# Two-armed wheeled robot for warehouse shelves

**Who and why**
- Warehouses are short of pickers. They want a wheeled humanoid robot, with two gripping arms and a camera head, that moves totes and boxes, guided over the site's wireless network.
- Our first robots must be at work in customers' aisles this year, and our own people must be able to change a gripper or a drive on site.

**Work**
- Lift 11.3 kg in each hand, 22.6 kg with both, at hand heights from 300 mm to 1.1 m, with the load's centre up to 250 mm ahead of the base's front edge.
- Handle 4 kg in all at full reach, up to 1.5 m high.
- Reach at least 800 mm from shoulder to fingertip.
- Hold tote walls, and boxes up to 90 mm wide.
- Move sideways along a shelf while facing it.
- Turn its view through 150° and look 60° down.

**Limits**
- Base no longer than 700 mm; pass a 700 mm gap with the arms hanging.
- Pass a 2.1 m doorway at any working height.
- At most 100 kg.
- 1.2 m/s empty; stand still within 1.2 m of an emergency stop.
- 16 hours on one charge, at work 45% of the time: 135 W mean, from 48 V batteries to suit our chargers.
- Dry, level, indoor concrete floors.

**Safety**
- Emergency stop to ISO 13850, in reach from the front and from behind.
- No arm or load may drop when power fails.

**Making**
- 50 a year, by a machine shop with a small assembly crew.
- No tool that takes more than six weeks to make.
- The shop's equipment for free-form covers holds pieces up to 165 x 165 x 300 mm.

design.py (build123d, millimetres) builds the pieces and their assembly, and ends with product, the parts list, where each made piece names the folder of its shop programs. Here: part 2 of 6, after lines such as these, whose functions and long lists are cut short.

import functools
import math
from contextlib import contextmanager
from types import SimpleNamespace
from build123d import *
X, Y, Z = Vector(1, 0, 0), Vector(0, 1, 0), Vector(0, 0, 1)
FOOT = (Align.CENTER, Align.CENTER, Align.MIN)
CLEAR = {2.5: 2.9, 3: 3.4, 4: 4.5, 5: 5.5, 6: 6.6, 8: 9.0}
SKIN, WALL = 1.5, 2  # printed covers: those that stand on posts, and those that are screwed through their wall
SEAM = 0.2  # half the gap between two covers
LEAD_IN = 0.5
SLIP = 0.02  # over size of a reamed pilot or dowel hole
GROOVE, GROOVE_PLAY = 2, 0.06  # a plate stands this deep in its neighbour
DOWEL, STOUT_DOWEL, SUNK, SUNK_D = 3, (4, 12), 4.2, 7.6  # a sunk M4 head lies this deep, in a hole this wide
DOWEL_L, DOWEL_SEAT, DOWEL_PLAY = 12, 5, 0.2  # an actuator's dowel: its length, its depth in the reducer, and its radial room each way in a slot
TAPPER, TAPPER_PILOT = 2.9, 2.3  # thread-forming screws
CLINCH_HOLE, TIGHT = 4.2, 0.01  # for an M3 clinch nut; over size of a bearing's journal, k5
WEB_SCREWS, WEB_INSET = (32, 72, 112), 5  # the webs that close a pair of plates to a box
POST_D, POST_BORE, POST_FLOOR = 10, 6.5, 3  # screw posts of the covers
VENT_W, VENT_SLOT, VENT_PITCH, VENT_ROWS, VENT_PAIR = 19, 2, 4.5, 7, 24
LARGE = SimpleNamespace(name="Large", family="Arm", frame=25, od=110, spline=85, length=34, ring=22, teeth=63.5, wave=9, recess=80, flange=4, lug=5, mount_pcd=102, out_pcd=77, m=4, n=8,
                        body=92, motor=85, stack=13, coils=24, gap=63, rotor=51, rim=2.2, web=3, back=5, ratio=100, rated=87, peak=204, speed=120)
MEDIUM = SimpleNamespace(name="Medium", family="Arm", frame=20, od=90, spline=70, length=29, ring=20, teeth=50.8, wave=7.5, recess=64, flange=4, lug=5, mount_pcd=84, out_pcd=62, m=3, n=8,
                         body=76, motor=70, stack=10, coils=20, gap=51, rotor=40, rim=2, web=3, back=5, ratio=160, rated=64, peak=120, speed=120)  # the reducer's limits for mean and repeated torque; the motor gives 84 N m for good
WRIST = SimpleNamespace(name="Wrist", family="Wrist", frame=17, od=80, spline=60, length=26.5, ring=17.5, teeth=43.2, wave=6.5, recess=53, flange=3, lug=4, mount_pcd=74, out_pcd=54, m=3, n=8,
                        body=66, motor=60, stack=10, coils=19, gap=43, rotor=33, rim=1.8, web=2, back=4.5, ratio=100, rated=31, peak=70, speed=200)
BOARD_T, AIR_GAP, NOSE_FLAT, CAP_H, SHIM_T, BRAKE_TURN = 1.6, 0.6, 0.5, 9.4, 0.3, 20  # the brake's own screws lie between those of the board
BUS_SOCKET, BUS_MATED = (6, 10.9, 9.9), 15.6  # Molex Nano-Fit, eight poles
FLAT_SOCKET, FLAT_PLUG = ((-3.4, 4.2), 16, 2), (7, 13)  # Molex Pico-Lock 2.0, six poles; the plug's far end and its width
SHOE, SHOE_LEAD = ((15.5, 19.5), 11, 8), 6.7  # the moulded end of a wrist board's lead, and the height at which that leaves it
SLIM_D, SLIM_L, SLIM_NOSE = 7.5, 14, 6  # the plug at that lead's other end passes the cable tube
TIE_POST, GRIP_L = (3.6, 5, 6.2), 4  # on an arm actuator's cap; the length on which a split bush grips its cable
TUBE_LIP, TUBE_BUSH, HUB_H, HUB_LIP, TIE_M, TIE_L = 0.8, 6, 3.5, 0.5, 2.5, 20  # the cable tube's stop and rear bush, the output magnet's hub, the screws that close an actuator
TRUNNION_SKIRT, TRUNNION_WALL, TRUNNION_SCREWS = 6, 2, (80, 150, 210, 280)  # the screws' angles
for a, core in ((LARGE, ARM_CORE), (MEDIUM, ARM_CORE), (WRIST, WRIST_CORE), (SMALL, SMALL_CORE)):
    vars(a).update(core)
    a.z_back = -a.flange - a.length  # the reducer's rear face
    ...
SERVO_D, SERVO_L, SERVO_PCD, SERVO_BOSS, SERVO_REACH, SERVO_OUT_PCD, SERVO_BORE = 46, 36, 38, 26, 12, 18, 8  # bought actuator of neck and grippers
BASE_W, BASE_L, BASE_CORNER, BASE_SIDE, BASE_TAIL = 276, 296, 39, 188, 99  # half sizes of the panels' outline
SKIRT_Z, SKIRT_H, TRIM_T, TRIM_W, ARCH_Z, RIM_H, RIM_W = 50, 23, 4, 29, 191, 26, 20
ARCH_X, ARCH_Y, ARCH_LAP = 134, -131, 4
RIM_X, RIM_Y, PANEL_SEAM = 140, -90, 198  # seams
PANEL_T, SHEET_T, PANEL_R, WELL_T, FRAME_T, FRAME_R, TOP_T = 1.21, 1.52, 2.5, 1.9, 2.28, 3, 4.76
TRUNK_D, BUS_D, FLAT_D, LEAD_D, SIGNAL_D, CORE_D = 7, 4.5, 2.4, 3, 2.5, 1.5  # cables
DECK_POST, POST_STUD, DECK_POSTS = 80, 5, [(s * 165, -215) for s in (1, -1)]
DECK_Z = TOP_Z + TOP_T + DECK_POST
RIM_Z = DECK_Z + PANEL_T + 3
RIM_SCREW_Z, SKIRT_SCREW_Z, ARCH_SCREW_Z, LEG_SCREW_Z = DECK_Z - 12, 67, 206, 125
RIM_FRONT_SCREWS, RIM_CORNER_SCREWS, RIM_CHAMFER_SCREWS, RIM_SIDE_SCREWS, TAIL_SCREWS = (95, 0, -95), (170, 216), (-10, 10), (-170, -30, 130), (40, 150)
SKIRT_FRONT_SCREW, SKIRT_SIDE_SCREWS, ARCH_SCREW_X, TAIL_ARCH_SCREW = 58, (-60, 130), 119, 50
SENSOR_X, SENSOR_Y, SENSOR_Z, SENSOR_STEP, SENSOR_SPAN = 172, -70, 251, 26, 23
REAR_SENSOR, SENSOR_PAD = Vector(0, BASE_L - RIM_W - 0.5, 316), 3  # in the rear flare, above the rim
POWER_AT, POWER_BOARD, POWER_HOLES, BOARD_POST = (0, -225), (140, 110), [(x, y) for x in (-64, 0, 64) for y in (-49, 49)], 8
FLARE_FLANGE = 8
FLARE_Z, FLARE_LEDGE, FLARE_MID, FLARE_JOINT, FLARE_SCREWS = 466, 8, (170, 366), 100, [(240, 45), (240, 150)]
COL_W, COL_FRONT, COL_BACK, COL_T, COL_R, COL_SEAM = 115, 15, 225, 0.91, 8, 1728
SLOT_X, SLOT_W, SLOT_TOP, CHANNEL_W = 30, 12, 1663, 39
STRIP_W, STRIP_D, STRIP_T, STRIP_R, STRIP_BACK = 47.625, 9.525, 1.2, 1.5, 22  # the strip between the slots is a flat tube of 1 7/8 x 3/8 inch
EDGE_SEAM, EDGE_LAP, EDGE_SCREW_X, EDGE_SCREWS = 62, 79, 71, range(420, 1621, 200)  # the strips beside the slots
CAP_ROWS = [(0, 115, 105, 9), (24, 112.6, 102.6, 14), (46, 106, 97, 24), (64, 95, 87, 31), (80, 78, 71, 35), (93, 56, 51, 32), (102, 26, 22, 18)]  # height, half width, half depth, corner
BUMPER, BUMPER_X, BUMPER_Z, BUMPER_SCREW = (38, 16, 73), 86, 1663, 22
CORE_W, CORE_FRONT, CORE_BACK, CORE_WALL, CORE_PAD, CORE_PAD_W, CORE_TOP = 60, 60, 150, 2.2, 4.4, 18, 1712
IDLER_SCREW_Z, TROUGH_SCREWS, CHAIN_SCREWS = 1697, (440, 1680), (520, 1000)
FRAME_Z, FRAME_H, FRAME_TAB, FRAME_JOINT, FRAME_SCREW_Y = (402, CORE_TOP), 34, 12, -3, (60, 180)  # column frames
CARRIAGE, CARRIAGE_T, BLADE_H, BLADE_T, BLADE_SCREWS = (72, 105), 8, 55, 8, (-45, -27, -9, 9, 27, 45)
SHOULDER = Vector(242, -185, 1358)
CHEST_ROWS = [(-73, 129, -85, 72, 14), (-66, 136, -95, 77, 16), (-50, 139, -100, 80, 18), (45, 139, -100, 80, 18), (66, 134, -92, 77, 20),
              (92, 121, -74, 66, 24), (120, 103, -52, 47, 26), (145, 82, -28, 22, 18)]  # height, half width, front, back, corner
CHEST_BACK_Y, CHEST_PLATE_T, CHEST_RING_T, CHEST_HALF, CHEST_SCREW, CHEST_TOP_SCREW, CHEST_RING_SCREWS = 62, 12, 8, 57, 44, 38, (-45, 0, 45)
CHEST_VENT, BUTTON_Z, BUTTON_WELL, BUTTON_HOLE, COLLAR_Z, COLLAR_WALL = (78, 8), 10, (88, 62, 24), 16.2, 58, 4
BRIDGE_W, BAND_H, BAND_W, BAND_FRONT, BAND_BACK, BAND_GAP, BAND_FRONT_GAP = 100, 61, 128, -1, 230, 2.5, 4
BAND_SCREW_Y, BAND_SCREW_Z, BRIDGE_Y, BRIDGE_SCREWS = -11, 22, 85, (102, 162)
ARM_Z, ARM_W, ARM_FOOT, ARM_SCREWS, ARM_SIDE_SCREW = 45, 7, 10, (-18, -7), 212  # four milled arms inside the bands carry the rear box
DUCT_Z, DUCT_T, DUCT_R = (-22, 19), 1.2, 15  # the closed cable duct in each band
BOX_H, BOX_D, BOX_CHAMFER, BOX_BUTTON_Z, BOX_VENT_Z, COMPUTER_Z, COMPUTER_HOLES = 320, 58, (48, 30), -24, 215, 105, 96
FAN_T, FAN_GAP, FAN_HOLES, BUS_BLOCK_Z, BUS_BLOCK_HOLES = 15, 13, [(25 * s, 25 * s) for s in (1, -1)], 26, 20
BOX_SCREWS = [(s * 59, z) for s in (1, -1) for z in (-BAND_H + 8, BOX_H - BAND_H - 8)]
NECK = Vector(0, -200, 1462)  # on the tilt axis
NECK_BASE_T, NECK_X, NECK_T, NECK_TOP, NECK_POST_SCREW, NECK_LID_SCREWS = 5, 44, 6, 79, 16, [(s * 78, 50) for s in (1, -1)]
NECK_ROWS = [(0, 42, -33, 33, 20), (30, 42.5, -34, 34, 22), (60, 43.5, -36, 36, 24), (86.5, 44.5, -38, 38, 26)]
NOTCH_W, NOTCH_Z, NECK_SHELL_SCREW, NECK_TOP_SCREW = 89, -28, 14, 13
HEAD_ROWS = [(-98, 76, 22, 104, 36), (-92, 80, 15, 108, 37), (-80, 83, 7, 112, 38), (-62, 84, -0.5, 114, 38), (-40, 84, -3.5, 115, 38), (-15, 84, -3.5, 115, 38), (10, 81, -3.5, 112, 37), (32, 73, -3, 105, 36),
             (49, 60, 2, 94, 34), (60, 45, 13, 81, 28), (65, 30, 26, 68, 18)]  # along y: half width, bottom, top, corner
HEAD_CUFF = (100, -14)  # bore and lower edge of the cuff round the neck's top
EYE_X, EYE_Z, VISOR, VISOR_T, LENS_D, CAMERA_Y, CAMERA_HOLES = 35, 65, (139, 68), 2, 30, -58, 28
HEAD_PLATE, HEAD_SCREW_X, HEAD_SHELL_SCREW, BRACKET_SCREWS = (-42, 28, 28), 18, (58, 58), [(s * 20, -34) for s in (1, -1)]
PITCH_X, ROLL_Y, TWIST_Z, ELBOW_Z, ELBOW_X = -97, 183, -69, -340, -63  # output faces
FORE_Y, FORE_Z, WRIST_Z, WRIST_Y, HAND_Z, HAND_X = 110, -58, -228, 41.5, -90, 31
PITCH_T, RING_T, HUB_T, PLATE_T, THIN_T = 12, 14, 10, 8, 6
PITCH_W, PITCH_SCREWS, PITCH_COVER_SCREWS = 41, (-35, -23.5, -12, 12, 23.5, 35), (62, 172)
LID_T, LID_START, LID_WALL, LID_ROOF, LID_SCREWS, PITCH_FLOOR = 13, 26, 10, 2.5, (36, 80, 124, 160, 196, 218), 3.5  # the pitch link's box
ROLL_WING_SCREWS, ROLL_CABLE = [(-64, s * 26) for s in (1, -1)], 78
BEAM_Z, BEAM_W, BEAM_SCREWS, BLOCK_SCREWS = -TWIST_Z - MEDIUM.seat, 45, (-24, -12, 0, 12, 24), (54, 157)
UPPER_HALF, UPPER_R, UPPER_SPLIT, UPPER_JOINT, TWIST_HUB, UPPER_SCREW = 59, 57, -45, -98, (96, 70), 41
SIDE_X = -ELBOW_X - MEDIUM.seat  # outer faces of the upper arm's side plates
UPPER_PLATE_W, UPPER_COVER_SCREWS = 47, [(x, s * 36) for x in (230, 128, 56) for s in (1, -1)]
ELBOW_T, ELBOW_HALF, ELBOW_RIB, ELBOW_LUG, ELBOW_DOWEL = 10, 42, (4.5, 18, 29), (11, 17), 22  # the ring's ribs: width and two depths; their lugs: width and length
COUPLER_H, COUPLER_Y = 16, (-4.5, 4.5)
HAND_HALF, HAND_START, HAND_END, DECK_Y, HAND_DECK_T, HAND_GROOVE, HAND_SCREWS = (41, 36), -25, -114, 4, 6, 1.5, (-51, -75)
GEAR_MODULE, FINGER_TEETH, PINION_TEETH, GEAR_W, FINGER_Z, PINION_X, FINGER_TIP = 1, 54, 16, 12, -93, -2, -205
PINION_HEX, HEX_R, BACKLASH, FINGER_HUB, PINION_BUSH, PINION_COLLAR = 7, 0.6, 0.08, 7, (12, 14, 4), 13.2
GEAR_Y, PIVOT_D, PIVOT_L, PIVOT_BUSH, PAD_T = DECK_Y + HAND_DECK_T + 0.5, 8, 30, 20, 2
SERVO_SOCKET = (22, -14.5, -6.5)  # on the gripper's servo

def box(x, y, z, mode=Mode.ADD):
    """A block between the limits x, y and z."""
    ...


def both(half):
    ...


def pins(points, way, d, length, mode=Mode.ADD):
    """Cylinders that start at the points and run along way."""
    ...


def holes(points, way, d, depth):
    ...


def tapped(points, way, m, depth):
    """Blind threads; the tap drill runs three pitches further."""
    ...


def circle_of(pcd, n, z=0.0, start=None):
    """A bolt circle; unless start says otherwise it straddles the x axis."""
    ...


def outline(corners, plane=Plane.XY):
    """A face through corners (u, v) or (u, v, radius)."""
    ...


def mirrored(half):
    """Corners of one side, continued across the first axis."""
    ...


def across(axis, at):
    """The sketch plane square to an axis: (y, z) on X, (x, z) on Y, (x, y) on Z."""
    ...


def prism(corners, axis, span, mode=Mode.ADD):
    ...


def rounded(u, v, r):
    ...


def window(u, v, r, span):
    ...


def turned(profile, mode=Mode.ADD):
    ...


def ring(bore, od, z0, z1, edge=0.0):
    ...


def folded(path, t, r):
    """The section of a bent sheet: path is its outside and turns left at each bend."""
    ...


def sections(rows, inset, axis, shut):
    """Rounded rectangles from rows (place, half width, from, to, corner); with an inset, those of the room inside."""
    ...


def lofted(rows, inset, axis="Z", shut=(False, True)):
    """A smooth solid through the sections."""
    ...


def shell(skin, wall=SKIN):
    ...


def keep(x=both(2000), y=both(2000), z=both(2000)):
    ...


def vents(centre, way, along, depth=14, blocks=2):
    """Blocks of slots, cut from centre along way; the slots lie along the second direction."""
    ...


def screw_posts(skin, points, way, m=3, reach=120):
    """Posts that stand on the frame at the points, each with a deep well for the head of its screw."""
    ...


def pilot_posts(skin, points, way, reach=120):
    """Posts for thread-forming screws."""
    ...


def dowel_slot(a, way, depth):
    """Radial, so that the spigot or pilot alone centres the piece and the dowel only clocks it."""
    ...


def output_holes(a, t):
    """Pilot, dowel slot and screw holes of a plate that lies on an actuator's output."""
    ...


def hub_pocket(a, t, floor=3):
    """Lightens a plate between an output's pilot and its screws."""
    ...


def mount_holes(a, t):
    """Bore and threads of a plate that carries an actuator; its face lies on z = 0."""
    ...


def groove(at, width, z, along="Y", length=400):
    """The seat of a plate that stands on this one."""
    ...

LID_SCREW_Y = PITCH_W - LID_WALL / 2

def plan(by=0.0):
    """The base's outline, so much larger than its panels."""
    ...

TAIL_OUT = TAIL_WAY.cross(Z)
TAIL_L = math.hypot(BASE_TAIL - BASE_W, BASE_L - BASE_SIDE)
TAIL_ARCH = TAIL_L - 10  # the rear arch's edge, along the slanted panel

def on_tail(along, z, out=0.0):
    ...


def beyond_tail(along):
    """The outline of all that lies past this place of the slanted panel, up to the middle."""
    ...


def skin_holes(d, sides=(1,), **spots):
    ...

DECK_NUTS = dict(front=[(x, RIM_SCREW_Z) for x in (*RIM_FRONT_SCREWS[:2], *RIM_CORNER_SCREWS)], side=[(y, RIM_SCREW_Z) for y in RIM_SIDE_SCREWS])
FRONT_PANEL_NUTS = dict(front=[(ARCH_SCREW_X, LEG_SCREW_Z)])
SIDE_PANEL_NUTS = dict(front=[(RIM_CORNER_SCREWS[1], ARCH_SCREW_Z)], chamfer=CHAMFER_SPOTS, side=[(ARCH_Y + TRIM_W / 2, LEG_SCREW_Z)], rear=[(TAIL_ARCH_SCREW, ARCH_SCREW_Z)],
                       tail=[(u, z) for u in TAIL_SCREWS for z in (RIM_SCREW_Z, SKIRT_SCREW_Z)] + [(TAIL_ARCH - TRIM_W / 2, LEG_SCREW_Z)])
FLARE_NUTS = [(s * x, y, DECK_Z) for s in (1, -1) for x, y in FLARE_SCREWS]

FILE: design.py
def make_rear_arch():
    with BuildPart() as p:
        prism(folded([*plan(TRIM_T)[2:4], (0, BASE_L + TRIM_T)], TRIM_T, TRIM_T), "Z", (SKIRT_Z, ARCH_Z + TRIM_W))
        prism(beyond_tail(TAIL_ARCH - TRIM_W), "Z", (0, RIM_Z), Mode.INTERSECT)
        prism(beyond_tail(TAIL_ARCH), "Z", (0, ARCH_Z), Mode.SUBTRACT)
        skin_holes(CLEAR[3], tail=[(TAIL_ARCH - TRIM_W / 2, LEG_SCREW_Z)], rear=[(TAIL_ARCH_SCREW, ARCH_SCREW_Z)])
        mirror(about=Plane.YZ)
    return p.part


def sensor_holes(centre, way, along):
    holes([centre], way, 12, PANEL_T)
    holes([Vector(centre) + along * SENSOR_STEP + Z * (s * SENSOR_SPAN / 2) for s in (1, -1)], way, CLEAR[4], PANEL_T)


def make_front_panel():
    edge, low, arch = PANEL_SEAM - SEAM, SKIRT_Z + 3, ARCH_Z + ARCH_LAP
    with BuildPart() as p:
        half = [(ARCH_X - ARCH_LAP, low, 2), (ARCH_X - ARCH_LAP, arch, 3), (edge, arch), (edge, DECK_Z + PANEL_T)]
        prism(half + [(-c[0], *c[1:]) for c in reversed(half)], "Y", (-BASE_L, PANEL_T - BASE_L))
        skin_holes(CLEAR[3], front=[(x, RIM_SCREW_Z) for x in (*RIM_FRONT_SCREWS, *both(RIM_CORNER_SCREWS[0]))] + [(x, SKIRT_SCREW_Z) for x in (0, *both(SKIRT_FRONT_SCREW))])
        skin_holes(CLINCH_HOLE, (1, -1), **FRONT_PANEL_NUTS)
        for s in (1, -1):
            sensor_holes((s * SENSOR_X, -BASE_L, SENSOR_Z), Y, X * -s)
    return p.part


@functools.cache
def make_left_side_panel():
    with BuildPart() as p:
        prism(folded([(PANEL_SEAM + SEAM, -BASE_L), *plan()[:4], (SEAM, BASE_L)], PANEL_T, PANEL_R), "Z", (SKIRT_Z + 3, DECK_Z + PANEL_T))
        box((0, 400), (-400, ARCH_Y + ARCH_LAP), (0, ARCH_Z + ARCH_LAP), Mode.SUBTRACT)
        prism(beyond_tail(TAIL_ARCH - ARCH_LAP), "Z", (0, ARCH_Z + ARCH_LAP), Mode.SUBTRACT)
        skin_holes(CLEAR[3], front=[(RIM_CORNER_SCREWS[1], RIM_SCREW_Z)], side=[(y, RIM_SCREW_Z) for y in RIM_SIDE_SCREWS] + [(y, SKIRT_SCREW_Z) for y in SKIRT_SIDE_SCREWS])
        skin_holes(CLINCH_HOLE, **SIDE_PANEL_NUTS)
        sensor_holes((BASE_W, SENSOR_Y, SENSOR_Z), -X, Y)
        holes([on_tail(TAIL_L / 2, SENSOR_Z)], -TAIL_OUT, 22.3, PANEL_T)  # charge socket or isolator
    return p.part


def flanges(z, way, t, r, height, front, sides):
    """Flanges of a plate whose outer face lies at z, bent along way against the inside of the panels."""
    def section(edge):
        corners = folded([(edge - 10, 0), (edge, 0), (edge, height)], t, r)
        return [(c[0], z + way * c[1], *c[2:]) for c in corners]
    prism([(-c[0], *c[1:]) for c in section(BASE_L - PANEL_T)], "X", both(front))
    for s in (1, -1):
        prism([(s * c[0], *c[1:]) for c in section(BASE_W - PANEL_T)], "Y", sides)


def make_deck():
    (x0, y0), (x1, y1) = plan(-8)[:2]
    tail = BASE_SIDE - 12
    with BuildPart() as p:
        half = [(x0, y0), (x1, y1), (x1, tail + 4), (205, tail + 4, 4), (205, COL_FRONT + 12, 10), (COL_W + 1, COL_FRONT + 12), (COL_W + 1, COL_FRONT - 1)]
        prism(half + [(-c[0], *c[1:]) for c in reversed(half)], "Z", (DECK_Z, DECK_Z + PANEL_T))
        window(both(SLOT_X), (STRIP_BACK - STRIP_D - 1, COL_FRONT + 5), 1, (DECK_Z, DECK_Z + PANEL_T))
        flanges(DECK_Z + PANEL_T, -1, PANEL_T, PANEL_R, 21, x0 - 5, (y1 + 5, tail))
        holes([(x, y, DECK_Z) for x, y in DECK_POSTS], Z, CLEAR[4], PANEL_T)
        holes(FLARE_NUTS, Z, CLINCH_HOLE, PANEL_T)
        skin_holes(CLINCH_HOLE, (1, -1), **DECK_NUTS)
    return p.part


@functools.cache
def flare_skin(i):
    low, edge = DECK_Z + PANEL_T - i, BASE_W - RIM_W - 0.5
    with BuildPart() as p:
        with BuildSketch(across("Y", COL_FRONT + i)):
            with BuildLine():
                start, end = (COL_W + FLARE_LEDGE - i, FLARE_Z - i), (edge, RIM_Z + 3 - i)
                ThreePointArc(start, (FLARE_MID[0] - 0.8 * i, FLARE_MID[1] - 0.7 * i), end)
                Polyline(end, (edge, low), (-10, low), (-10, start[1]), start)
            make_face()
        extrude(amount=BASE_L, dir=Y)
        prism([(0, low), (BASE_L - RIM_W - i, low), (BASE_L - RIM_W - i, 345, 60), (COL_BACK + 2 * FLARE_LEDGE - i, FLARE_Z - i), (0, FLARE_Z - i)], "X", both(400), Mode.INTERSECT)
        prism(plan(-RIM_W - 0.5 - i), "Z", (0, FLARE_Z + 10), Mode.INTERSECT)
    return p.part


def flare(span):
    shell(flare_skin)
    with BuildPart() as flange:  # on which it is bonded to its neighbour
        shell(flare_skin, FLARE_FLANGE)
        keep(x=(FLARE_JOINT - WALL, FLARE_JOINT + WALL))
    add(flange.part)
    keep(x=span)
    prism([(-10, 0), (COL_W + 0.5, 0), (COL_W + 0.5, COL_BACK + 0.5, COL_R), (-10, COL_BACK + 0.5)], "Z", (0, FLARE_Z), Mode.SUBTRACT)


@functools.cache
def make_left_flare():
    with BuildPart() as p:
        flare((FLARE_JOINT, 400))
        screw_posts(flare_skin, [(x, y, DECK_Z + PANEL_T) for x, y in FLARE_SCREWS], Z)
    return p.part


def make_rear_flare():
    with BuildPart() as p:
        flare((0, FLARE_JOINT))
        mirror(about=Plane.YZ)
        _, y, z = REAR_SENSOR
        prism(rounded(both(19), (z - 12, z + SENSOR_STEP + 7), 4), "Y", (y - SENSOR_PAD, y))
        holes([REAR_SENSOR], -Y, 12, SENSOR_PAD)
        holes([(x, y, z + SENSOR_STEP) for x in both(SENSOR_SPAN / 2)], -Y, CLEAR[4], SENSOR_PAD)
    return p.part


# Covers of the column

COL_MID = (COL_FRONT + COL_BACK) / 2
COL_FOOT = DECK_Z - 2
FRAME_SCREW_Z = (FRAME_Z[0] - 8, FRAME_Z[1] + 8)
CAP_SCREW_Z = FRAME_Z[1] + FRAME_H - 7


@functools.cache
def make_left_column_cover():
    with BuildPart() as p:
        prism(folded([(EDGE_SEAM, COL_FRONT), (COL_W, COL_FRONT), (COL_W, COL_BACK), (CHANNEL_W + 0.3, COL_BACK)], COL_T, COL_R), "Z", (COL_FOOT, COL_SEAM - SEAM))
        holes([(COL_W, y, z) for y in FRAME_SCREW_Y for z in FRAME_SCREW_Z], -X, CLEAR[3], COL_T)
        holes([(EDGE_SCREW_X, COL_FRONT, z) for z in EDGE_SCREWS], Y, CLEAR[3], COL_T)
        holes([(BUMPER_X, COL_FRONT, BUMPER_Z + z) for z in both(BUMPER_SCREW)], Y, TAPPER_PILOT, COL_T)
    return p.part


@functools.cache
def make_left_slot_edge():
    """Lapped behind the column's cover; its flange stiffens the slot's edge."""
    slot, face = SLOT_X + SLOT_W / 2, COL_FRONT + COL_T
    with BuildPart() as p:
        prism(folded([(slot, STRIP_BACK), (slot, face), (EDGE_LAP, face)], COL_T, 1), "Z", (COL_FOOT, COL_SEAM - SEAM))
        holes([(EDGE_SCREW_X, face, z) for z in EDGE_SCREWS], Y, TAPPER_PILOT, COL_T)
    return p.part


def make_centre_strip():
    """Guards the belts; its two screws clamp its rear wall."""
    half, front, span = STRIP_W / 2, STRIP_BACK - STRIP_D, (COL_FOOT, COL_SEAM - SEAM)
    with BuildPart() as p:
        prism(rounded(both(half), (front, STRIP_BACK), STRIP_R), "Z", span)
        window(both(half - STRIP_T), (front + STRIP_T, STRIP_BACK - STRIP_T), STRIP_R - STRIP_T, span)
        holes([(0, front, z) for z in FRAME_SCREW_Z], Y, POST_BORE, STRIP_T)
        holes([(0, STRIP_BACK, z) for z in FRAME_SCREW_Z], -Y, CLEAR[3], STRIP_T)
    return p.part


def make_slot_head():
    """Shuts both slots above the carriage's stroke, and lies under the cap's front screw."""
    inner, outer, top = STRIP_W / 2 + SEAM, SLOT_X + SLOT_W / 2 - SEAM, FRAME_Z[1] + FRAME_H
    with BuildPart() as p:
        box(both(outer), (COL_FRONT + WALL + 2, STRIP_BACK), (COL_SEAM, top))
        for s in (1, -1):
            box((s * inner, s * outer), (COL_FRONT + COL_T, STRIP_BACK), (SLOT_TOP, COL_SEAM))
        holes([(0, STRIP_BACK, CAP_SCREW_Z)], -Y, CLEAR[3], STRIP_D)
    return p.part


def make_chain_trough():
    with BuildPart() as p:
        prism(folded([(-CHANNEL_W, COL_BACK), (-CHANNEL_W, CORE_BACK), (CHANNEL_W, CORE_BACK), (CHANNEL_W, COL_BACK)], COL_T, 1), "Z", (FRAME_Z[0], COL_SEAM - SEAM))
        holes([(0, CORE_BACK, z) for z in CHAIN_SCREWS + TROUGH_SCREWS], Y, CLEAR[4], COL_T)
    return p.part


@functools.cache
def cap_skin(i):
    return lofted([(COL_SEAM + SEAM + z, w, COL_MID - d, COL_MID + d, r) for z, w, d, r in CAP_ROWS], i)


def make_column_cap():
    with BuildPart() as p:
        shell(cap_skin, WALL)
        for spot, way in (((0, COL_FRONT, CAP_SCREW_Z), Y), *(((s * COL_W, y, CAP_SCREW_Z), X * -s) for s in (1, -1) for y in FRAME_SCREW_Y)):
            holes([Vector(spot) - way], way, CLEAR[3], 5)
    return p.part


def make_lift_bumper():
    w, d, h = BUMPER
    with BuildPart() as p:
        box(both(w / 2), both(h / 2), (0, d))
        fillet(p.edges().filter_by_position(Axis.Z, 1, d), 5)
        holes([(0, y, POST_FLOOR) for y in both(BUMPER_SCREW)], Z, POST_BORE, d)
        holes([(0, y, 0) for y in both(BUMPER_SCREW)], Z, CLEAR[3], d)
    return p.part


# Covers of the carriage, from the middle between the shoulders

CHEST_RING_X = SHOULDER.X + PITCH_X - LARGE.seat - CHEST_RING_T / 2
BAND_Y = BAND_FRONT - SHOULDER.Y
CHEST_FRONT = CHEST_ROWS[3][2]


def bridge_section(i):
    return rounded(both(BRIDGE_W - i), both(BAND_H - i + 0.5), 10 - i)


@functools.cache
def bridge_skin(i):
    with BuildPart() as p:
        prism(bridge_section(i), "Y", (BRIDGE_Y + SEAM - i, BAND_Y - 2 * SEAM + i))
    return p.part


def bridge_cover(side):
    """Half of the sleeve between chest and column."""
    with BuildPart() as p:
        shell(bridge_skin)
        keep(z=sorted((side * SEAM, side * 100)))
        screw_posts(bridge_skin, [(x, y, side * BLADE_H) for x in both(SLOT_X) for y in BRIDGE_SCREWS], Z * side)
        if side < 0:  # apron in front of the slots
            box(both(SLOT_X + 9), (BAND_Y - 3, BAND_Y - 2 * SEAM), (-BAND_H - 32, -BAND_H + 1))
            holes([(x, BAND_Y, -BAND_H - 20) for x in both(SLOT_X)], -Y, 5, 4)
    return p.part


def make_bridge_lid():
    return bridge_cover(1)


def make_bridge_tray():
    return bridge_cover(-1)


@functools.cache
def chest_skin(i):
    with BuildPart() as p:
        faces = sections(CHEST_ROWS, i, "Z", (True, True))
        loft(faces[:3])
        extrude(faces[2], CHEST_ROWS[3][0] - CHEST_ROWS[2][0], dir=Z)
        loft(faces[3:])
        prism(bridge_section(i), "Y", (CHEST_BACK_Y, BRIDGE_Y - SEAM + i))
    return p.part


def chest_shell(wall=SKIN):
    tilt = NECK - SHOULDER
    shell(chest_skin, wall)
    holes([(-200, 0, 0)], X, LARGE.spline + 3, 400)
    prism([(-NOTCH_W / 2, tilt.Z + NOTCH_Z, 24), (NOTCH_W / 2, tilt.Z + NOTCH_Z, 24), (NOTCH_W / 2 + 2, 200), (-NOTCH_W / 2 - 2, 200)], "Y", both(120), Mode.SUBTRACT)


def button_well(face, way):
    """The recess that guards a stop button; way points into the cover."""
    w, h, d = BUTTON_WELL
    for grow, mode in ((WALL, Mode.ADD), (0, Mode.SUBTRACT)):
        plane = Plane(Vector(face), x_dir=X, z_dir=way)
        ends = [outline(rounded(both(w / 2 + grow - less), both(h / 2 + grow - less), 26 + grow - less), plane.offset(z)) for z, less in ((1 if grow else -1, 0), (d + grow, 6))]
        loft(ends, mode=mode)
    holes([face], way, BUTTON_HOLE, d + WALL)


def make_button_plate():
    """The yellow ground behind a stop button; it lies on the well's floor, round the button's collar."""
    (w, h, _), less, t = BUTTON_WELL, 6 + SEAM, 1
    with BuildPart() as p:
        prism(rounded(both(w / 2 - less), both(h / 2 - less), 26 - less), "Z", (0, t))
        holes([(0, 0, 0)], Z, EMERGENCY_STOP_COLLAR + 2 * SEAM, t)
    return p.part


def make_chest_front():
    with BuildPart() as p:
        chest_shell()
        keep(y=(-200, -SEAM), z=(-200, COLLAR_Z))
        for s in (1, -1):
            vents((s * CHEST_VENT[0], CHEST_FRONT - 2, CHEST_VENT[1]), Y, X, 8)
        button_well((0, CHEST_FRONT, BUTTON_Z), Y)
        holes([(-87, CHEST_FRONT - 2, -51)], Y, 9, 8)  # microphone port
        screw_posts(chest_skin, [(x, -CHEST_HALF, z) for x in both(CHEST_RING_X) for z in both(CHEST_SCREW)], -Y, 4)
    return p.part


def make_chest_collar():
    # bonded to the chest front and painted with it, since the two as one are too tall for the printer
    with BuildPart() as p:
        chest_shell(COLLAR_WALL)
        keep(y=(-200, -SEAM), z=(COLLAR_Z, 200))
    return p.part


def make_chest_top():
    with BuildPart() as p:
        chest_shell()
        keep(y=(SEAM, 300), z=(SEAM, 300))
        screw_posts(chest_skin, [(x, y, CHEST_HALF + NECK_BASE_T) for x, y in NECK_LID_SCREWS], Z)
    return p.part


def make_chest_bottom():
    with BuildPart() as p:
        chest_shell()
        keep(y=(SEAM, 300), z=(-300, -SEAM))
        screw_posts(chest_skin, [(x, CHEST_TOP_SCREW, -CHEST_HALF) for x in both(CHEST_RING_X)], -Z, 4)
    return p.part


@functools.cache
def make_left_band():
    """A cover round the column's side, over two of the arms; a duct in it keeps the cables to the chest off the column. In the column's x and y."""
    inner, front, side = SLOT_X + BLADE_T / 2, COL_FRONT - BAND_FRONT_GAP, COL_W + BAND_GAP
    room = [(BAND_W - WALL, BAND_FRONT + WALL, 16 - WALL), (BAND_W - WALL, BAND_BACK)]
    with BuildPart() as p:
        prism([(inner, BAND_FRONT), (BAND_W, BAND_FRONT, 16), (BAND_W, BAND_BACK), (inner, BAND_BACK)], "Z", both(BAND_H))
        prism([(0, BAND_FRONT + WALL), *room, (0, BAND_BACK)], "Z", both(BAND_H - WALL), Mode.SUBTRACT)
        prism([(0, front), (side, front, COL_R), (side, BAND_BACK), (0, BAND_BACK)], "Z", both(BAND_H), Mode.SUBTRACT)
        for wall, span, mode in ((0, (DUCT_Z[0] - DUCT_T, DUCT_Z[1] + DUCT_T), Mode.ADD), (DUCT_T, DUCT_Z, Mode.SUBTRACT)):
            prism([(inner + 4, BAND_FRONT + WALL), *room, (side + wall, BAND_BACK), (side + wall, front - wall, DUCT_R + wall), (inner + 4, front - wall)], "Z", span, mode)
        box((inner, inner + 4), (BAND_SCREW_Y - 8, BAND_FRONT + WALL), both(BAND_SCREW_Z + 12))
        box((inner + 8, BRIDGE_W - 4), (BAND_FRONT, BAND_FRONT + WALL), both(26), Mode.SUBTRACT)
        for z in both(ARM_Z):
            box((inner, inner + ARM_FOOT + 3.5), (BAND_FRONT, BAND_FRONT + WALL), (z - PLATE_T / 2 - 0.5, z + PLATE_T / 2 + 0.5), Mode.SUBTRACT)
        holes([(inner, BAND_SCREW_Y, z) for z in both(BAND_SCREW_Z)], X, CLEAR[4], 4)
        holes([(BAND_W, ARM_SIDE_SCREW, z) for z in both(ARM_Z)], -X, CLEAR[3], WALL)
    return p.part


BOX_Y = BAND_BACK + SHEET_T


@functools.cache
def box_skin(i):
    half = [(BAND_W - i, BOX_Y - i), (BAND_W - i, BOX_Y + BOX_D - BOX_CHAMFER[1] - 0.6 * i, 8 - i), (BAND_W - BOX_CHAMFER[0] - 0.3 * i, BOX_Y + BOX_D - i, 8 - i)]
    with BuildPart() as p:
        prism(half + [(-c[0], *c[1:]) for c in reversed(half)], "Z", (-BAND_H + i, BOX_H - BAND_H - i))
    return p.part


def rear_box(span):
    # two halves, bonded and painted as one, since the whole is too tall for the printer
    back = BOX_Y + BOX_D
    with BuildPart() as p:
        shell(box_skin)
        with Locations(*[(0, back, BOX_VENT_Z + VENT_PITCH * (k - 5)) for k in range(11)]):
            Box(54, 6, VENT_SLOT, mode=Mode.SUBTRACT)
        for s in (1, -1):  # air comes in from below
            vents((s * 88, BOX_Y + 20, -BAND_H), Z, X, 3, 1)
        button_well((0, back, BOX_BUTTON_Z), -Y)
        screw_posts(box_skin, [(x, BOX_Y, z) for x, z in BOX_SCREWS], Y)
        pilot_posts(box_skin, [(x, back - FAN_GAP, BOX_VENT_Z + z) for x, z in FAN_HOLES], Y)
        keep(z=span)
    return p.part


def make_lower_rear_box():
    return rear_box((-BAND_H, BOX_H / 2 - BAND_H))


def make_upper_rear_box():
    return rear_box((BOX_H / 2 - BAND_H, BOX_H))


# Neck, from the tilt axis, and head, from the pan output

@functools.cache
def neck_skin(i):
    _, half, _, r, corner = NECK_ROWS[0]
    with BuildPart() as p:
        add(lofted(NECK_ROWS, i, shut=(False, False)))
        with BuildPart() as foot:
            prism(rounded(both(r - i - 0.2), both(r - i - 0.2), r - i - 0.5), "X", both(half - i - 0.2))
            fillet([e for f in foot.faces().filter_by(Axis.X) for e in f.edges()], corner - 12 - i)
    return p.part


def neck_shell(side):
    with BuildPart() as p:
        shell(neck_skin)
        keep(y=sorted((side * SEAM, side * 100)))
        holes([(0, 0, 0)], X, SERVO_BOSS + 2, 60)
        holes([(-60, 0, 0)], X, 22, 60)  # cables
        screw_posts(neck_skin, [(x, side * SERVO_D / 2 + side * 2, NECK_TOP + NECK_T / 2 - 0.5) for x in both(NECK_SHELL_SCREW)], Y * side)
    return p.part


def make_neck_front():
    return neck_shell(-1)


def make_neck_back():
    return neck_shell(1)


@functools.cache
def head_skin(i):
    return lofted(HEAD_ROWS, i, "Y", (True, True))


def head_half(side):
    bore, edge = HEAD_CUFF
    ring(bore, bore + 2 * WALL, edge, 20)
    shell(head_skin)
    keep(y=sorted((side * SEAM, side * 200)))
    holes([(0, 0, -10)], Z, SERVO_BOSS + 2, 12)


def visor_outline(grow):
    w, h = VISOR[0] / 2 + grow, VISOR[1] / 2 + grow
    return [(-w, -h, h - 5), (-16, -h, 20), (0, 10 - h, 10), (16, -h, 20), (w, -h, h - 5), (w, h, h), (-w, h, h)]


def make_visor():
    with BuildPart() as p:
        prism(visor_outline(0), "Z", (0, VISOR_T))
        holes([(x, 0, 0) for x in both(EYE_X)], Z, LENS_D + 1, VISOR_T)
    return p.part


def make_face_shell():
    front = HEAD_ROWS[0][0]
    with BuildPart() as p:
        head_half(-1)
        prism([(c[0], c[1] + EYE_Z - 2, c[2]) for c in visor_outline(2)], "Y", (front + 1, front + VISOR_T + WALL))
        prism([(c[0], c[1] + EYE_Z - 2, c[2]) for c in visor_outline(0.3)], "Y", (front - 1, front + VISOR_T), Mode.SUBTRACT)
        holes([(x, front, EYE_Z - 2) for x in both(EYE_X)], Y, LENS_D + 2, 6)
        pilot_posts(head_skin, [(x, 0, HEAD_SHELL_SCREW[1]) for x in both(HEAD_SHELL_SCREW[0])], -Y, 96)
    return p.part


def make_head_shell():
    with BuildPart() as p:
        head_half(1)
        holes([(0, 50, 52)], Y, 16, 30)  # camera leads
        screw_posts(head_skin, [(x, 0, HEAD_SHELL_SCREW[1]) for x in both(HEAD_SHELL_SCREW[0])], Y)
        screw_posts(head_skin, [(x, HEAD_PLATE[1], NECK_T / 2 - 1) for x in both(HEAD_SCREW_X)], Y)
    return p.part


# Actuators: made pieces, all

def tie_holes(a, z):
    return circle_of(a.mount_pcd, 2, z)


def brake_screws(a, z):
    return circle_of(a.board_pcd, 3, z, BRAKE_TURN) if a.brake else []

def trunnion_screws(r):
    """Places round the wrist housing's rear wall, each with its way out."""
    ways = [X.rotate(Axis.Z, angle) for angle in TRUNNION_SCREWS]
    return [(out * r + Z * (WRIST.z_rear + WRIST.back / 2), out) for out in ways]


def housing(a):
    bore = a.motor / 2 + 0.025
    seat_r, lip_r, e = a.bearing[1] / 2, a.bearing[1] / 2 - 1.2, LEAD_IN
    boss_r, z_boss = a.boss[0] / 2, a.z_rear - a.boss[1]
    rear = [(boss_r, a.z_rear), (boss_r, z_boss, e), (lip_r, z_boss)] if a.brake else [(lip_r, a.z_rear)]
    with BuildPart() as p:
        turned([(bore + 1, a.z_back, 0.3), (a.od / 2, a.z_back, 0.3), (a.od / 2, -a.seat, 0.3), (a.body / 2, -a.seat), (a.body / 2, a.z_rear, e), *rear,
                (lip_r, a.z_rear_bearing), (seat_r, a.z_rear_bearing), (seat_r, a.z_wall, 0.3), (a.motor / 2 - a.rim, a.z_wall), (a.motor / 2 - a.rim, a.z_stack),
                (bore, a.z_stack), (bore, a.z_front_bearing, 0.3), (bore + 1, a.z_front_bearing)])
        holes(circle_of(a.mount_pcd, a.n, a.z_back), -Z, CLEAR[a.m], a.lug)
        holes(tie_holes(a, a.z_back), -Z, TIE_M, a.lug)
        holes(circle_of(a.board_pcd, 3, a.z_rear, 60) + brake_screws(a, a.z_rear), Z, a.board_m, a.back)
        holes([(*a.lead, a.z_rear)], Z, 4.2, a.back)
        for spot, out in trunnion_screws(a.body / 2) if a is WRIST else ():
            tapped([spot], -out, 2.5, 5)
    return p.part


def front_plate(a):
    """The front bearing slides in it, and a wave spring between its lip and that bearing loads the pair."""
    rim, seat_r, lip_r, top = a.motor / 2 + 1, a.bearing[1] / 2, a.spring[1] / 2, a.z_spring + a.spring[3] + SHIM_T
    with BuildPart() as p:
        turned([(seat_r, a.z_front_bearing, 0.3), (rim, a.z_front_bearing, 0.3), (rim, a.z_back - 0.8), (rim - 1.4, a.z_back - 0.8), (rim - 1.4, a.z_back), (a.recess / 2, a.z_back), (a.recess / 2, a.z_back + 1.2, 0.3),
                (seat_r + 2.5, a.z_back + 1.2), (seat_r + 2.5, top + 1.2, 0.3), (lip_r, top + 1.2), (lip_r, top), (seat_r, top)])
    return p.part


def z_wave(a):
    """The wave generator's rear face."""
    return -a.flange - 1.5 - a.wave


def rotor_shaft(a):
    journal, nose, hollow, seat = (a.bearing[0] + TIGHT) / 2, a.nose / 2 - 0.01, a.hollow / 2, a.rotor / 2 - 0.015
    front, rear, top, end = a.z_front_bearing, a.z_rear_bearing + a.bearing[2], -a.flange - 1.5, a.z_magnet
    with BuildPart() as p:
        turned([(hollow, top), (nose, top, 0.3), (nose, z_wave(a)), (journal, z_wave(a), 0.2), (journal, front), (journal + 1.3, front), (journal + 1.3, a.z_stack + a.stack), (seat, a.z_stack + a.stack, LEAD_IN),
                (seat, a.z_stack), (seat + 1, a.z_stack), (seat + 1, a.z_stack - 1.5), (journal + 1.3, a.z_stack - 1.5), (journal + 1.3, rear), (journal, rear), (journal, z_tail(a), 0.2), (nose, z_tail(a)), (nose, end, 0.3),
                (a.tube / 2 + 1, end, 0.3), (a.tube / 2 + 1, end + TUBE_BUSH), (hollow, end + TUBE_BUSH)])
        box((a.nose / 2 - NOSE_FLAT, 20), both(20), (z_wave(a), top), Mode.SUBTRACT)  # drives the wave generator
        if a.brake:
            box((a.nose / 2 - NOSE_FLAT, 20), both(20), (end, z_tail(a)), Mode.SUBTRACT)  # takes the brake's torque
    return p.part


def z_tail(a):
    """The shaft's last shoulder."""
    return a.z_rear - a.disc[1] if a.brake else a.z_magnet + a.magnet


def output_flange(a):
    spigot = a.teeth / 2 + 0.6 - SLIP / 2  # g6 in the reducer's H7 recess
    with BuildPart() as p:
        turned([(a.tube / 2, -a.flange - 1, 0.3), (spigot, -a.flange - 1, 0.3), (spigot, -a.flange), (a.spline / 2, -a.flange, 0.3), (a.spline / 2, 0, 0.3), (a.pilot / 2, 0),
                (a.pilot / 2, a.pilot_h, LEAD_IN), (a.tube / 2, a.pilot_h), (a.tube / 2, TUBE_LIP), (a.tube_bore / 2, TUBE_LIP), (a.tube_bore / 2, 0), (a.tube / 2, 0)])
        holes(circle_of(a.out_pcd, a.n), -Z, CLEAR[a.m], a.flange)
        dowel_slot(a, -Z, a.flange)
    return p.part


def z_out_magnet(a):
    return a.z_board - 1.5


def cable_tube(a):
    """Bonded against the output flange's lip; it runs in the rotor shaft's bush."""
    r, bore, end = a.tube / 2 - 0.02, a.tube_bore / 2, z_out_magnet(a) - HUB_H + HUB_LIP
    with BuildPart() as p:
        turned([(bore, 0), (r, 0, 0.2), (r, end, 0.2), (bore, end)])
    return p.part


def rear_cap(a):
    r, wall, top = a.body / 2 - 0.4, 1.4, a.z_rear - 0.3
    with BuildPart() as p:
        turned([(r, top), (r, a.z_end, 0.8), (a.tube_bore / 2, a.z_end), (a.tube_bore / 2, a.z_end + wall), (r - wall, a.z_end + wall), (r - wall, top)])
        pins(circle_of(a.board_pcd, 3, a.z_end + 0.5, 60), Z, 8, CAP_H - 0.5)
        holes(circle_of(a.board_pcd, 3, a.z_end, 60), Z, CLEAR[a.board_m] + 2.7, a.well)
        holes(circle_of(a.board_pcd, 3, a.z_end, 60), Z, CLEAR[a.board_m], CAP_H)
        box((0, r + 1), both(8), (a.z_end, a.z_board + BOARD_T), Mode.SUBTRACT)  # the plugs and their cables
        if a.family == "Arm":
            box((a.socket_x - 9, r + 1), both(max(a.sockets) + 7), (a.z_end, a.z_board), Mode.SUBTRACT)
            (t, width, height), face = TIE_POST, tube_run(a) - BUS_D / 2
            box((face - t, face), both(width / 2), (a.z_end - height, a.z_end + wall))  # the cable is tied to this post, so that no twist reaches the plug
            box((face - t - 1, face), both(width / 2), (a.z_end - height, a.z_end - height + 1.5))
    return p.part


def tube_run(a):
    """The x at which the cable enters the tube: at its wall, across from the plugs."""
    return (FLAT_D / 2 + 0.3 if a is WRIST else BUS_D / 2 + 0.2) - a.tube_bore / 2


PLUG_SLOT, CABLE_SLOT, Z_PLUG_SLOT, Z_CABLE_SLOT = rounded((15, 40), both(8), 2), rounded((-4, 21), both(4.2), 4), WRIST.z_board + 1, WRIST.z_end - 0.6


def make_trunnion_cap():
    """The wrist pitch actuator's cap, which runs in the forearm's second plate. It slides over the housing and seats on its rear face, clear of the board."""
    a = WRIST
    fit_r, mouth, inner, floor = (a.body + 2 * SLIP) / 2, a.z_rear + TRUNNION_SKIRT, a.board / 2 + 0.5, a.z_end + 2.4
    r, shoulder, end = a.body / 2 + TRUNNION_WALL, -2 * WRIST_Y + 0.3, -2 * WRIST_Y - THIN_T
    with BuildPart() as p:
        turned([(r, mouth, 0.3), (r, a.z_rear - 2, LEAD_IN), (a.body / 2, a.z_rear - 2), (a.body / 2, a.z_end, LEAD_IN), (8, a.z_end), (8, shoulder), (5.98, shoulder), (5.98, end, LEAD_IN), (a.tube_bore / 2, end),
                (a.tube_bore / 2, floor), (inner, floor), (inner, a.z_rear), (fit_r, a.z_rear), (fit_r, mouth, LEAD_IN)])
        for spot, out in trunnion_screws(r + 1):
            holes([spot], -out, CLEAR[2.5], TRUNNION_WALL + 2)
        prism(PLUG_SLOT, "Z", (a.z_end, Z_PLUG_SLOT), Mode.SUBTRACT)
        prism(CABLE_SLOT, "Z", (Z_CABLE_SLOT, floor), Mode.SUBTRACT)
    return p.part


def board_spacer(a):
    """Stands the board off the brake, the housing or the chassis, on three posts and a hoop under its rim."""
    height, hoop = a.standoff - a.brake, a.board - 0.4 - SKIN
    with BuildPart() as p:
        ring(hoop - SKIN, hoop + SKIN, 0, height)
        pins(circle_of(a.board_pcd, 3, 0, 60), Z, a.post, height)
        with PolarLocations((a.board_pcd + hoop) / 4, 3, 60):
            Box((hoop - a.board_pcd) / 2, 4, height, align=FOOT)
        holes(circle_of(a.board_pcd, 3, 0, 60), Z, CLEAR[a.board_m], height)
    return p.part


def driver_board(a):
    with BuildPart() as p:
        ring(a.tube + 2, a.board, 0, BOARD_T)
        holes(circle_of(a.board_pcd, 3, 0, 60), Z, a.board_m + 0.2, BOARD_T)
    return p.part


def make_power_board():
    with BuildPart() as p:
        prism(rounded(both(POWER_BOARD[0] / 2), both(POWER_BOARD[1] / 2), 3), "Z", (0, BOARD_T))
        holes([(x, y, 0) for x, y in POWER_HOLES], Z, 3.2, BOARD_T)
    return p.part


# Actuators: bought pieces, all

def z_ring(a):
    """The front face of the reducer's fixed ring."""
    return a.z_back + a.ring


def z_tie(a):
    """Where the heads of the screws lie that hold the reducer on its housing."""
    return TIE_L + 0.5 - a.seat


def reducer_ring(a):
    """Outer ring of the crossed roller bearing, with the hat-shaped flexspline."""
    pitch, race, top = a.teeth / 2, a.spline / 2 + 0.3, z_ring(a)
    with BuildPart() as p:
        turned([(a.od / 2, a.z_back, 0.3), (a.od / 2, top, 0.3), (race + 2, top), (race + 2, top - 2), (race, top - 2), (race, a.z_back + 2.4), (pitch, a.z_back + 2.4), (pitch, -a.flange - 1.5), (pitch - 0.6, -a.flange - 1.5),
                (pitch - 0.6, a.z_back + 1.8), (a.recess / 2, a.z_back + 1.8), (a.recess / 2, a.z_back)])
        holes(circle_of(a.mount_pcd, a.n, a.z_back), Z, CLEAR[a.m], a.ring)
        holes(tie_holes(a, a.z_back), Z, CLEAR[TIE_M], a.ring)
        holes(tie_holes(a, z_tie(a)), Z, 5, a.ring)
    return p.part


def reducer_output(a):
    """Circular spline and inner ring of the crossed roller bearing."""
    with BuildPart() as p:
        turned([(a.spline / 2, -a.flange, 0.3), (a.spline / 2, z_ring(a) - 2), (a.spline / 2 + 0.28, z_ring(a) - 2), (a.spline / 2 + 0.28, a.z_back + 2.45), (a.teeth / 2 + 2, a.z_back + 2.45), (a.teeth / 2 + 2, z_wave(a)), (a.teeth / 2 + 0.05, z_wave(a)),
                (a.teeth / 2 + 0.05, -a.flange - 1.2), (a.teeth / 2 + 0.6, -a.flange - 1.2), (a.teeth / 2 + 0.6, -a.flange)])
        holes(circle_of(a.out_pcd, a.n, -a.flange), -Z, a.m, 10)
        holes([(-a.out_pcd / 2, 0, -a.flange)], -Z, DOWEL + SLIP, DOWEL_SEAT)  # ordered as a slip fit, so that no press force crosses the rollers
    return p.part


def reducer_seal(a):
    with BuildPart() as p:
        ring(a.spline + 0.04, a.spline + 4.6, z_ring(a) - 2, z_ring(a))
    return p.part


def flatted_bore(a, z0, z1):
    with BuildSketch(Plane.XY.offset(z0)) as bore:
        Circle(a.nose / 2 + 0.01)
        with Locations((a.nose / 2 - NOSE_FLAT + 0.02, 0)):
            Rectangle(5, 20, align=(Align.MIN, Align.CENTER), mode=Mode.SUBTRACT)
    extrude(bore.sketch, z1 - z0, mode=Mode.SUBTRACT)


def wave_generator(a):
    with BuildPart() as p:
        pins([(0, 0, z_wave(a))], Z, a.teeth - 1.3, a.wave)
        flatted_bore(a, z_wave(a), z_wave(a) + a.wave)
    return p.part


def stator(a):
    with BuildPart() as p:
        ring(a.gap, a.motor, a.z_stack, a.z_stack + a.stack)
    return p.part


def windings(a):
    with BuildPart() as p:
        for z0, z1 in ((a.z_coils - a.coils, a.z_stack), (a.z_stack + a.stack, a.z_coils)):
            ring(a.gap + 1, a.motor - 2 * a.rim - 2, z0, z1, 0.8)
    return p.part


def rotor(a):
    with BuildPart() as p:
        ring(a.rotor, a.gap - 2 * AIR_GAP, a.z_stack, a.z_stack + a.stack)
    return p.part


def motor_magnet(a):
    with BuildPart() as p:
        ring(a.nose + 0.02, a.tube + 14, 0, a.magnet)
    return p.part


def output_magnet(a):
    """Its lip butts on the tube's end, and a set screw holds it; so the board in front of it can be changed."""
    with BuildPart() as p:
        ring(a.tube_bore, a.tube + 12, 0, HUB_H)
        holes([(0, 0, HUB_LIP)], Z, a.tube, HUB_H)
        holes([(0, 0, HUB_H / 2)], Y, 2, a.tube / 2 + 7)
    return p.part


def spring_washer(size, waves=3):
    """At its fitted height."""
    od, bore, t, height, *_ = size
    rise = (height - t) / 2
    rims = [Edge.make_spline([(x, y, rise + rise * math.cos(waves * math.atan2(y, x))) for x, y, _ in circle_of(d, 36, start=0)], periodic=True) for d in (bore, od)]
    with BuildPart() as p:
        extrude(Face.make_surface_from_curves(*rims), t, dir=Z)
    return p.part


def spring_shim(a):
    return make_ring(a.spring[1], a.spring[0], SHIM_T)


def make_bus_socket():
    """Its catch looks along -x."""
    width, length, height = BUS_SOCKET
    with BuildPart() as p:
        box(both(width / 2), both(length / 2), (0, height))
        box(both(width / 2 - 0.6), both(length / 2 - 0.6), (2.5, height), Mode.SUBTRACT)
        box((-width / 2 - 0.8, -width / 2), both(1.2), (height - 3, height - 1.5))
    return p.part


def make_bus_plug():
    """As it sits in its socket. Its crimped contacts go through a joint bare, and are then latched into it."""
    width, length, height = BUS_SOCKET
    side = -width / 2
    with BuildPart() as p:
        box(both(width / 2 - 0.65), both(length / 2 - 0.65), (2.5, height))
        box(both(width / 2), both(length / 2), (height, BUS_MATED))
        prism([(side, BUS_MATED), (side - 2.8, BUS_MATED), (side - 2, height - 5), (side - 0.2, height - 4), (side - 0.2, height - 3.05), (side - 1, height - 3.05), (side - 1, BUS_MATED - 2), (side, BUS_MATED - 2)], "Y", both(2))
    return p.part


def make_flat_socket():
    """The plug lies in it flat on the board, and comes from +x."""
    (back, front), width, height = FLAT_SOCKET
    with BuildPart() as p:
        box((back, front), both(width / 2), (0, height))
        box((back + 2, front), both(FLAT_PLUG[1] / 2 - 0.6), (0.25, height - 0.25), Mode.SUBTRACT)
    return p.part


def make_flat_plug():
    ((back, front), _, height), (end, width) = FLAT_SOCKET, FLAT_PLUG
    with BuildPart() as p:
        box((back + 2, front), both(width / 2 - 0.65), (0.3, height - 0.3))
        box((front, end), both(width / 2), (0, height))
    return p.part


def make_lead_shoe():
    span, width, height = SHOE
    with BuildPart() as p:
        prism(rounded(span, both(width / 2), 1), "Z", (0, height))
    return p.part


def make_slim_plug():
    """Its nose goes in along -z; a flat keys it."""
    with BuildPart() as p:
        turned([(0, -SLIM_NOSE), (SLIM_D / 2 - 0.55, -SLIM_NOSE, 0.3), (SLIM_D / 2 - 0.55, 0), (SLIM_D / 2, 0), (SLIM_D / 2, SLIM_L - SLIM_NOSE, 1), (0, SLIM_L - SLIM_NOSE)])
        box((SLIM_D / 2 - 1.2, SLIM_D), both(SLIM_D), (-SLIM_NOSE, 0), Mode.SUBTRACT)
    return p.part


def make_coupler():
    """Joins two slim plugs; it stands on the forearm's second rung."""
    with BuildPart() as p:
        prism(rounded(both(6), both(COUPLER_SCREW + 4), 2), "Z", (0, COUPLER_H))
        holes([(0, y, COUPLER_H) for y in COUPLER_Y], -Z, SLIM_D - 1, SLIM_NOSE)
        holes([(0, y, 0) for y in both(COUPLER_SCREW)], Z, 3, 6)
    return p.part


def brake_body(a):
    """From the housing's rear face."""
    r, pilot, recess, bore = a.brake_d / 2, a.boss[0] / 2, a.boss[1] + 0.5, a.nose / 2 + 6.5
    disc_r, near, far = a.disc[0] / 2 + 0.5, a.disc[1] - 0.1, a.disc[1] + a.disc[2] + 0.1
    with BuildPart() as p:
        turned([(pilot, 0), (r, 0), (r, -a.brake), (bore, -a.brake), (bore, -far), (disc_r, -far), (disc_r, -near), (bore, -near), (bore, -recess), (pilot, -recess)])
        if a is WRIST:  # three ears for its own screws, three under the board
            for height, start in ((a.brake_foot, BRAKE_TURN), (a.brake, 60)):
                with Locations((0, 0, -height)), PolarLocations((r + a.board / 2) / 2 - 0.5, 3, start):
                    Box(a.board / 2 - r + 0.5, 7, height, align=FOOT)
        else:
            box((a.lead[0] - 3, r + 1), both(3), (-a.brake, 0), Mode.SUBTRACT)  # the motor's leads pass here
            holes(brake_screws(a, -a.brake_foot), -Z, 6, a.brake)
        holes(circle_of(a.board_pcd, 3, 0, 60) + brake_screws(a, 0), -Z, CLEAR[a.board_m], a.brake)
    return p.part


def brake_disc(a):
    diameter, depth, t, end = a.disc
    with BuildPart() as p:
        pins([(0, 0, -depth)], -Z, diameter, t)
        pins([(0, 0, -depth)], -Z, a.nose + 7, end - depth)
        flatted_bore(a, -end, -depth)
    return p.part


def o_ring(a):
    with BuildPart() as p:
        Torus(a.motor / 2 + 0.3, 0.5)
    return p.part


def bearing_ring(size, outer):
    bore, od, width = size
    race, groove, play = bore + 0.32 * (od - bore), bore + 0.16 * (od - bore), 0.05
    with BuildPart() as p:
        if outer:
            ring(race + 2 * play, od, 0, width)
            ring(groove + 2 * play, od, width / 3 + play, 2 * width / 3 - play)
        else:
            ring(bore, groove, 0, width)
            for z in (0, 2 * width / 3):
                ring(bore, race, z, z + width / 3)
    return p.part


def servo_case(socket=False):
    with BuildPart() as p:
        turned([(SERVO_BOSS / 2 + 0.05, 0), (SERVO_D / 2, 0, LEAD_IN), (SERVO_D / 2, -SERVO_L, 1.5), (SERVO_BORE / 2, -SERVO_L), (SERVO_BORE / 2, -6.05), (SERVO_BOSS / 2 + 0.05, -6.05)])
        if socket:
            pins([SERVO_SOCKET], -X, SLIM_D + 2.5, 10)
            holes([SERVO_SOCKET], -X, SLIM_D - 1, SLIM_NOSE)
        holes(circle_of(SERVO_PCD, 4), -Z, 3, 6)
    return p.part


def make_neck_servo_output():
    with BuildPart() as p:
        ring(SERVO_BORE, SERVO_BOSS, -6, SERVO_REACH)
        holes(circle_of(SERVO_OUT_PCD, 4, SERVO_REACH), -Z, 3, 7)
    return p.part


def drive_hexagon(across_flats):
    return [(x, y, HEX_R) for x, y, _ in circle_of(across_flats / math.cos(math.radians(30)), 6, start=0)]


def make_gripper_servo_output():
    top = GEAR_Y + GEAR_W - DECK_Y
    with BuildPart() as p:
        pins([(0, 0, -6)], Z, SERVO_BOSS, 6)
        pins([(0, 0, 0)], Z, 12, top - GEAR_W)
        prism(drive_hexagon(PINION_HEX - 0.03), "Z", (0, top))
    return p.part


# The arm's frame; each plate lies in its actuator's coordinates and serves both arms

RING_AT = ROLL_Y + LARGE.seat
LID_POINTS = [(x, y) for x in LID_SCREWS for y in both(LID_SCREW_Y)]


def make_pitch_plate():
    """With its lid it is a closed box, which takes the roll actuator's torque."""
    a = LARGE
    with BuildPart() as p:
        prism(mirrored([(-45, 45, 44), (60, 45, 100), (110, PITCH_W, 100), (RING_AT + RING_T + 5, PITCH_W, 3)]), "Z", (0, PITCH_T))
        output_holes(a, PITCH_T)
        hub_pocket(a, PITCH_T)
        groove(RING_AT, RING_T, (PITCH_T - GROOVE, PITCH_T))
        holes([(RING_AT + RING_T / 2, y, 0) for y in PITCH_SCREWS], Z, CLEAR[6], PITCH_T)
        holes([(x, y, 0) for x, y in LID_POINTS], Z, 4, PITCH_T)
        window((50, RING_AT - 16), both(PITCH_W - LID_WALL), 8, (PITCH_FLOOR, PITCH_T))
    return p.part


def make_pitch_lid():
    """Bonded and screwed to the pitch plate, on which z = 0 lies; the cable runs inside."""
    end, inner, room = RING_AT - 0.3, PITCH_W - LID_WALL, (0, LID_T - LID_ROOF)
    with BuildPart() as p:
        prism(mirrored([(46, 20, 12), (LID_START, inner + 1, 2), (LID_START, PITCH_W, 2), (end, PITCH_W, 1)]), "Z", (0, LID_T))
        window((54, end - 14), both(inner), 8, room)
        box((LID_START, end), both(5), room, Mode.SUBTRACT)
        holes([(x, y, 0) for x, y in LID_POINTS], Z, CLEAR[4], LID_T)
        holes([(x, y, LID_T) for x, y in LID_POINTS], -Z, SUNK_D, SUNK)
        holes([(x, y, 0) for x in PITCH_COVER_SCREWS for y in both(LID_SCREW_Y)], Z, 3, LID_T)
    return p.part


def make_roll_ring():
    a, end = LARGE, -PITCH_X - PITCH_T + GROOVE
    with BuildPart() as p:
        prism(mirrored([(-57, 57, 56), (28, 57, 50), (52, PITCH_W, 20), (end, PITCH_W)]), "Z", (-RING_T, 0))
        mount_holes(a, RING_T)
        holes([(-x, z, 0) for x, z in ROLL_WING_SCREWS], -Z, 3, RING_T)
        holes([(ROLL_CABLE, 0, 0)], -Z, a.tube, RING_T)
        tapped([(end, y, -RING_T / 2) for y in PITCH_SCREWS], -X, 6, 16.5)
    return p.part


def hub_seats(at, screws, t):
    """Two grooves for a pair of plates, with sunk screws from the actuator's side."""
    for s in (1, -1):
        groove(s * at - PLATE_T / 2, PLATE_T, (t - GROOVE, t), "X")
        holes([(x, s * at, 0) for x in screws], Z, CLEAR[4], t)
        holes([(x, s * at, 0) for x in screws], Z, 8, SUNK)


def make_roll_hub():
    with BuildPart() as p:
        prism(rounded(both(44), both(44), 34), "Z", (0, HUB_T))
        output_holes(LARGE, HUB_T)
        hub_seats(BEAM_Z - PLATE_T / 2, BEAM_SCREWS, HUB_T)
    return p.part


def web_screws(half, z=0):
    return [(x, y, z) for x in WEB_SCREWS for y in both(half - WEB_INSET)]


def web(height):
    """Stands between two plates and makes them bend and twist as one; x is the plates' own."""
    with BuildPart() as p:
        box((WEB_SCREWS[0] - 8, WEB_SCREWS[-1] + 8), (0, height), (0, PLATE_T))
        for a, b in zip(WEB_SCREWS, WEB_SCREWS[1:]):
            window((a + 7, b - 7), (8, height - 8), 7, (0, PLATE_T))
        for edge, way in ((0, Y), (height, -Y)):
            tapped([(x, edge, PLATE_T / 2) for x in WEB_SCREWS], way, 4, 9.5)
    return p.part


def make_shoulder_web():
    return web(2 * (BEAM_Z - PLATE_T))


def make_upper_arm_web():
    return web(2 * (SIDE_X - PLATE_T))


def make_shoulder_beam():
    end = ROLL_Y - HUB_T + GROOVE
    with BuildPart() as p:
        prism(mirrored([(-46, BEAM_W, 42), (130, BEAM_W, 50), (end, 31)]), "Z", (-PLATE_T, 0))
        mount_holes(MEDIUM, PLATE_T)
        window((66, 146), both(25), 18, (-PLATE_T, 0))
        holes(web_screws(BEAM_W), -Z, CLEAR[4], PLATE_T)
        holes([(x, 0, 0) for x in BLOCK_SCREWS], -Z, 3, PLATE_T)
        tapped([(end, y, -PLATE_T / 2) for y in BEAM_SCREWS], -X, 4, 10)
    return p.part


def make_twist_hub():
    with BuildPart() as p:
        prism(rounded(both(TWIST_HUB[0] / 2), both(TWIST_HUB[1] / 2), 8), "Z", (0, HUB_T))
        output_holes(MEDIUM, HUB_T)
        hub_seats(SIDE_X - PLATE_T / 2, both(UPPER_SCREW), HUB_T)
    return p.part


def make_upper_arm_plate():
    end = TWIST_Z - HUB_T + GROOVE - ELBOW_Z
    with BuildPart() as p:
        prism(mirrored([(-UPPER_PLATE_W, UPPER_PLATE_W, UPPER_PLATE_W - 1), (end, UPPER_PLATE_W)]), "Z", (-PLATE_T, 0))
        mount_holes(MEDIUM, PLATE_T)
        window((52, 140), both(29), 14, (-PLATE_T, 0))
        window((152, end - 14), both(30), 14, (-PLATE_T, 0))
        holes(web_screws(UPPER_PLATE_W), -Z, CLEAR[4], PLATE_T)
        holes([(x, y, 0) for x, y in UPPER_COVER_SCREWS], -Z, 3, PLATE_T)
        tapped([(end, y, -PLATE_T / 2) for y in both(UPPER_SCREW)], -X, 4, 10)
    return p.part


ELBOW_RING_Z = FORE_Z + WRIST.seat + PLATE_T / 2
ELBOW_SCREWS = [(y, z) for y in both(ELBOW_HALF - ELBOW_LUG[0] / 2) for z in (ELBOW_RING_Z, 0)]  # from the forearm's axis and the elbow's
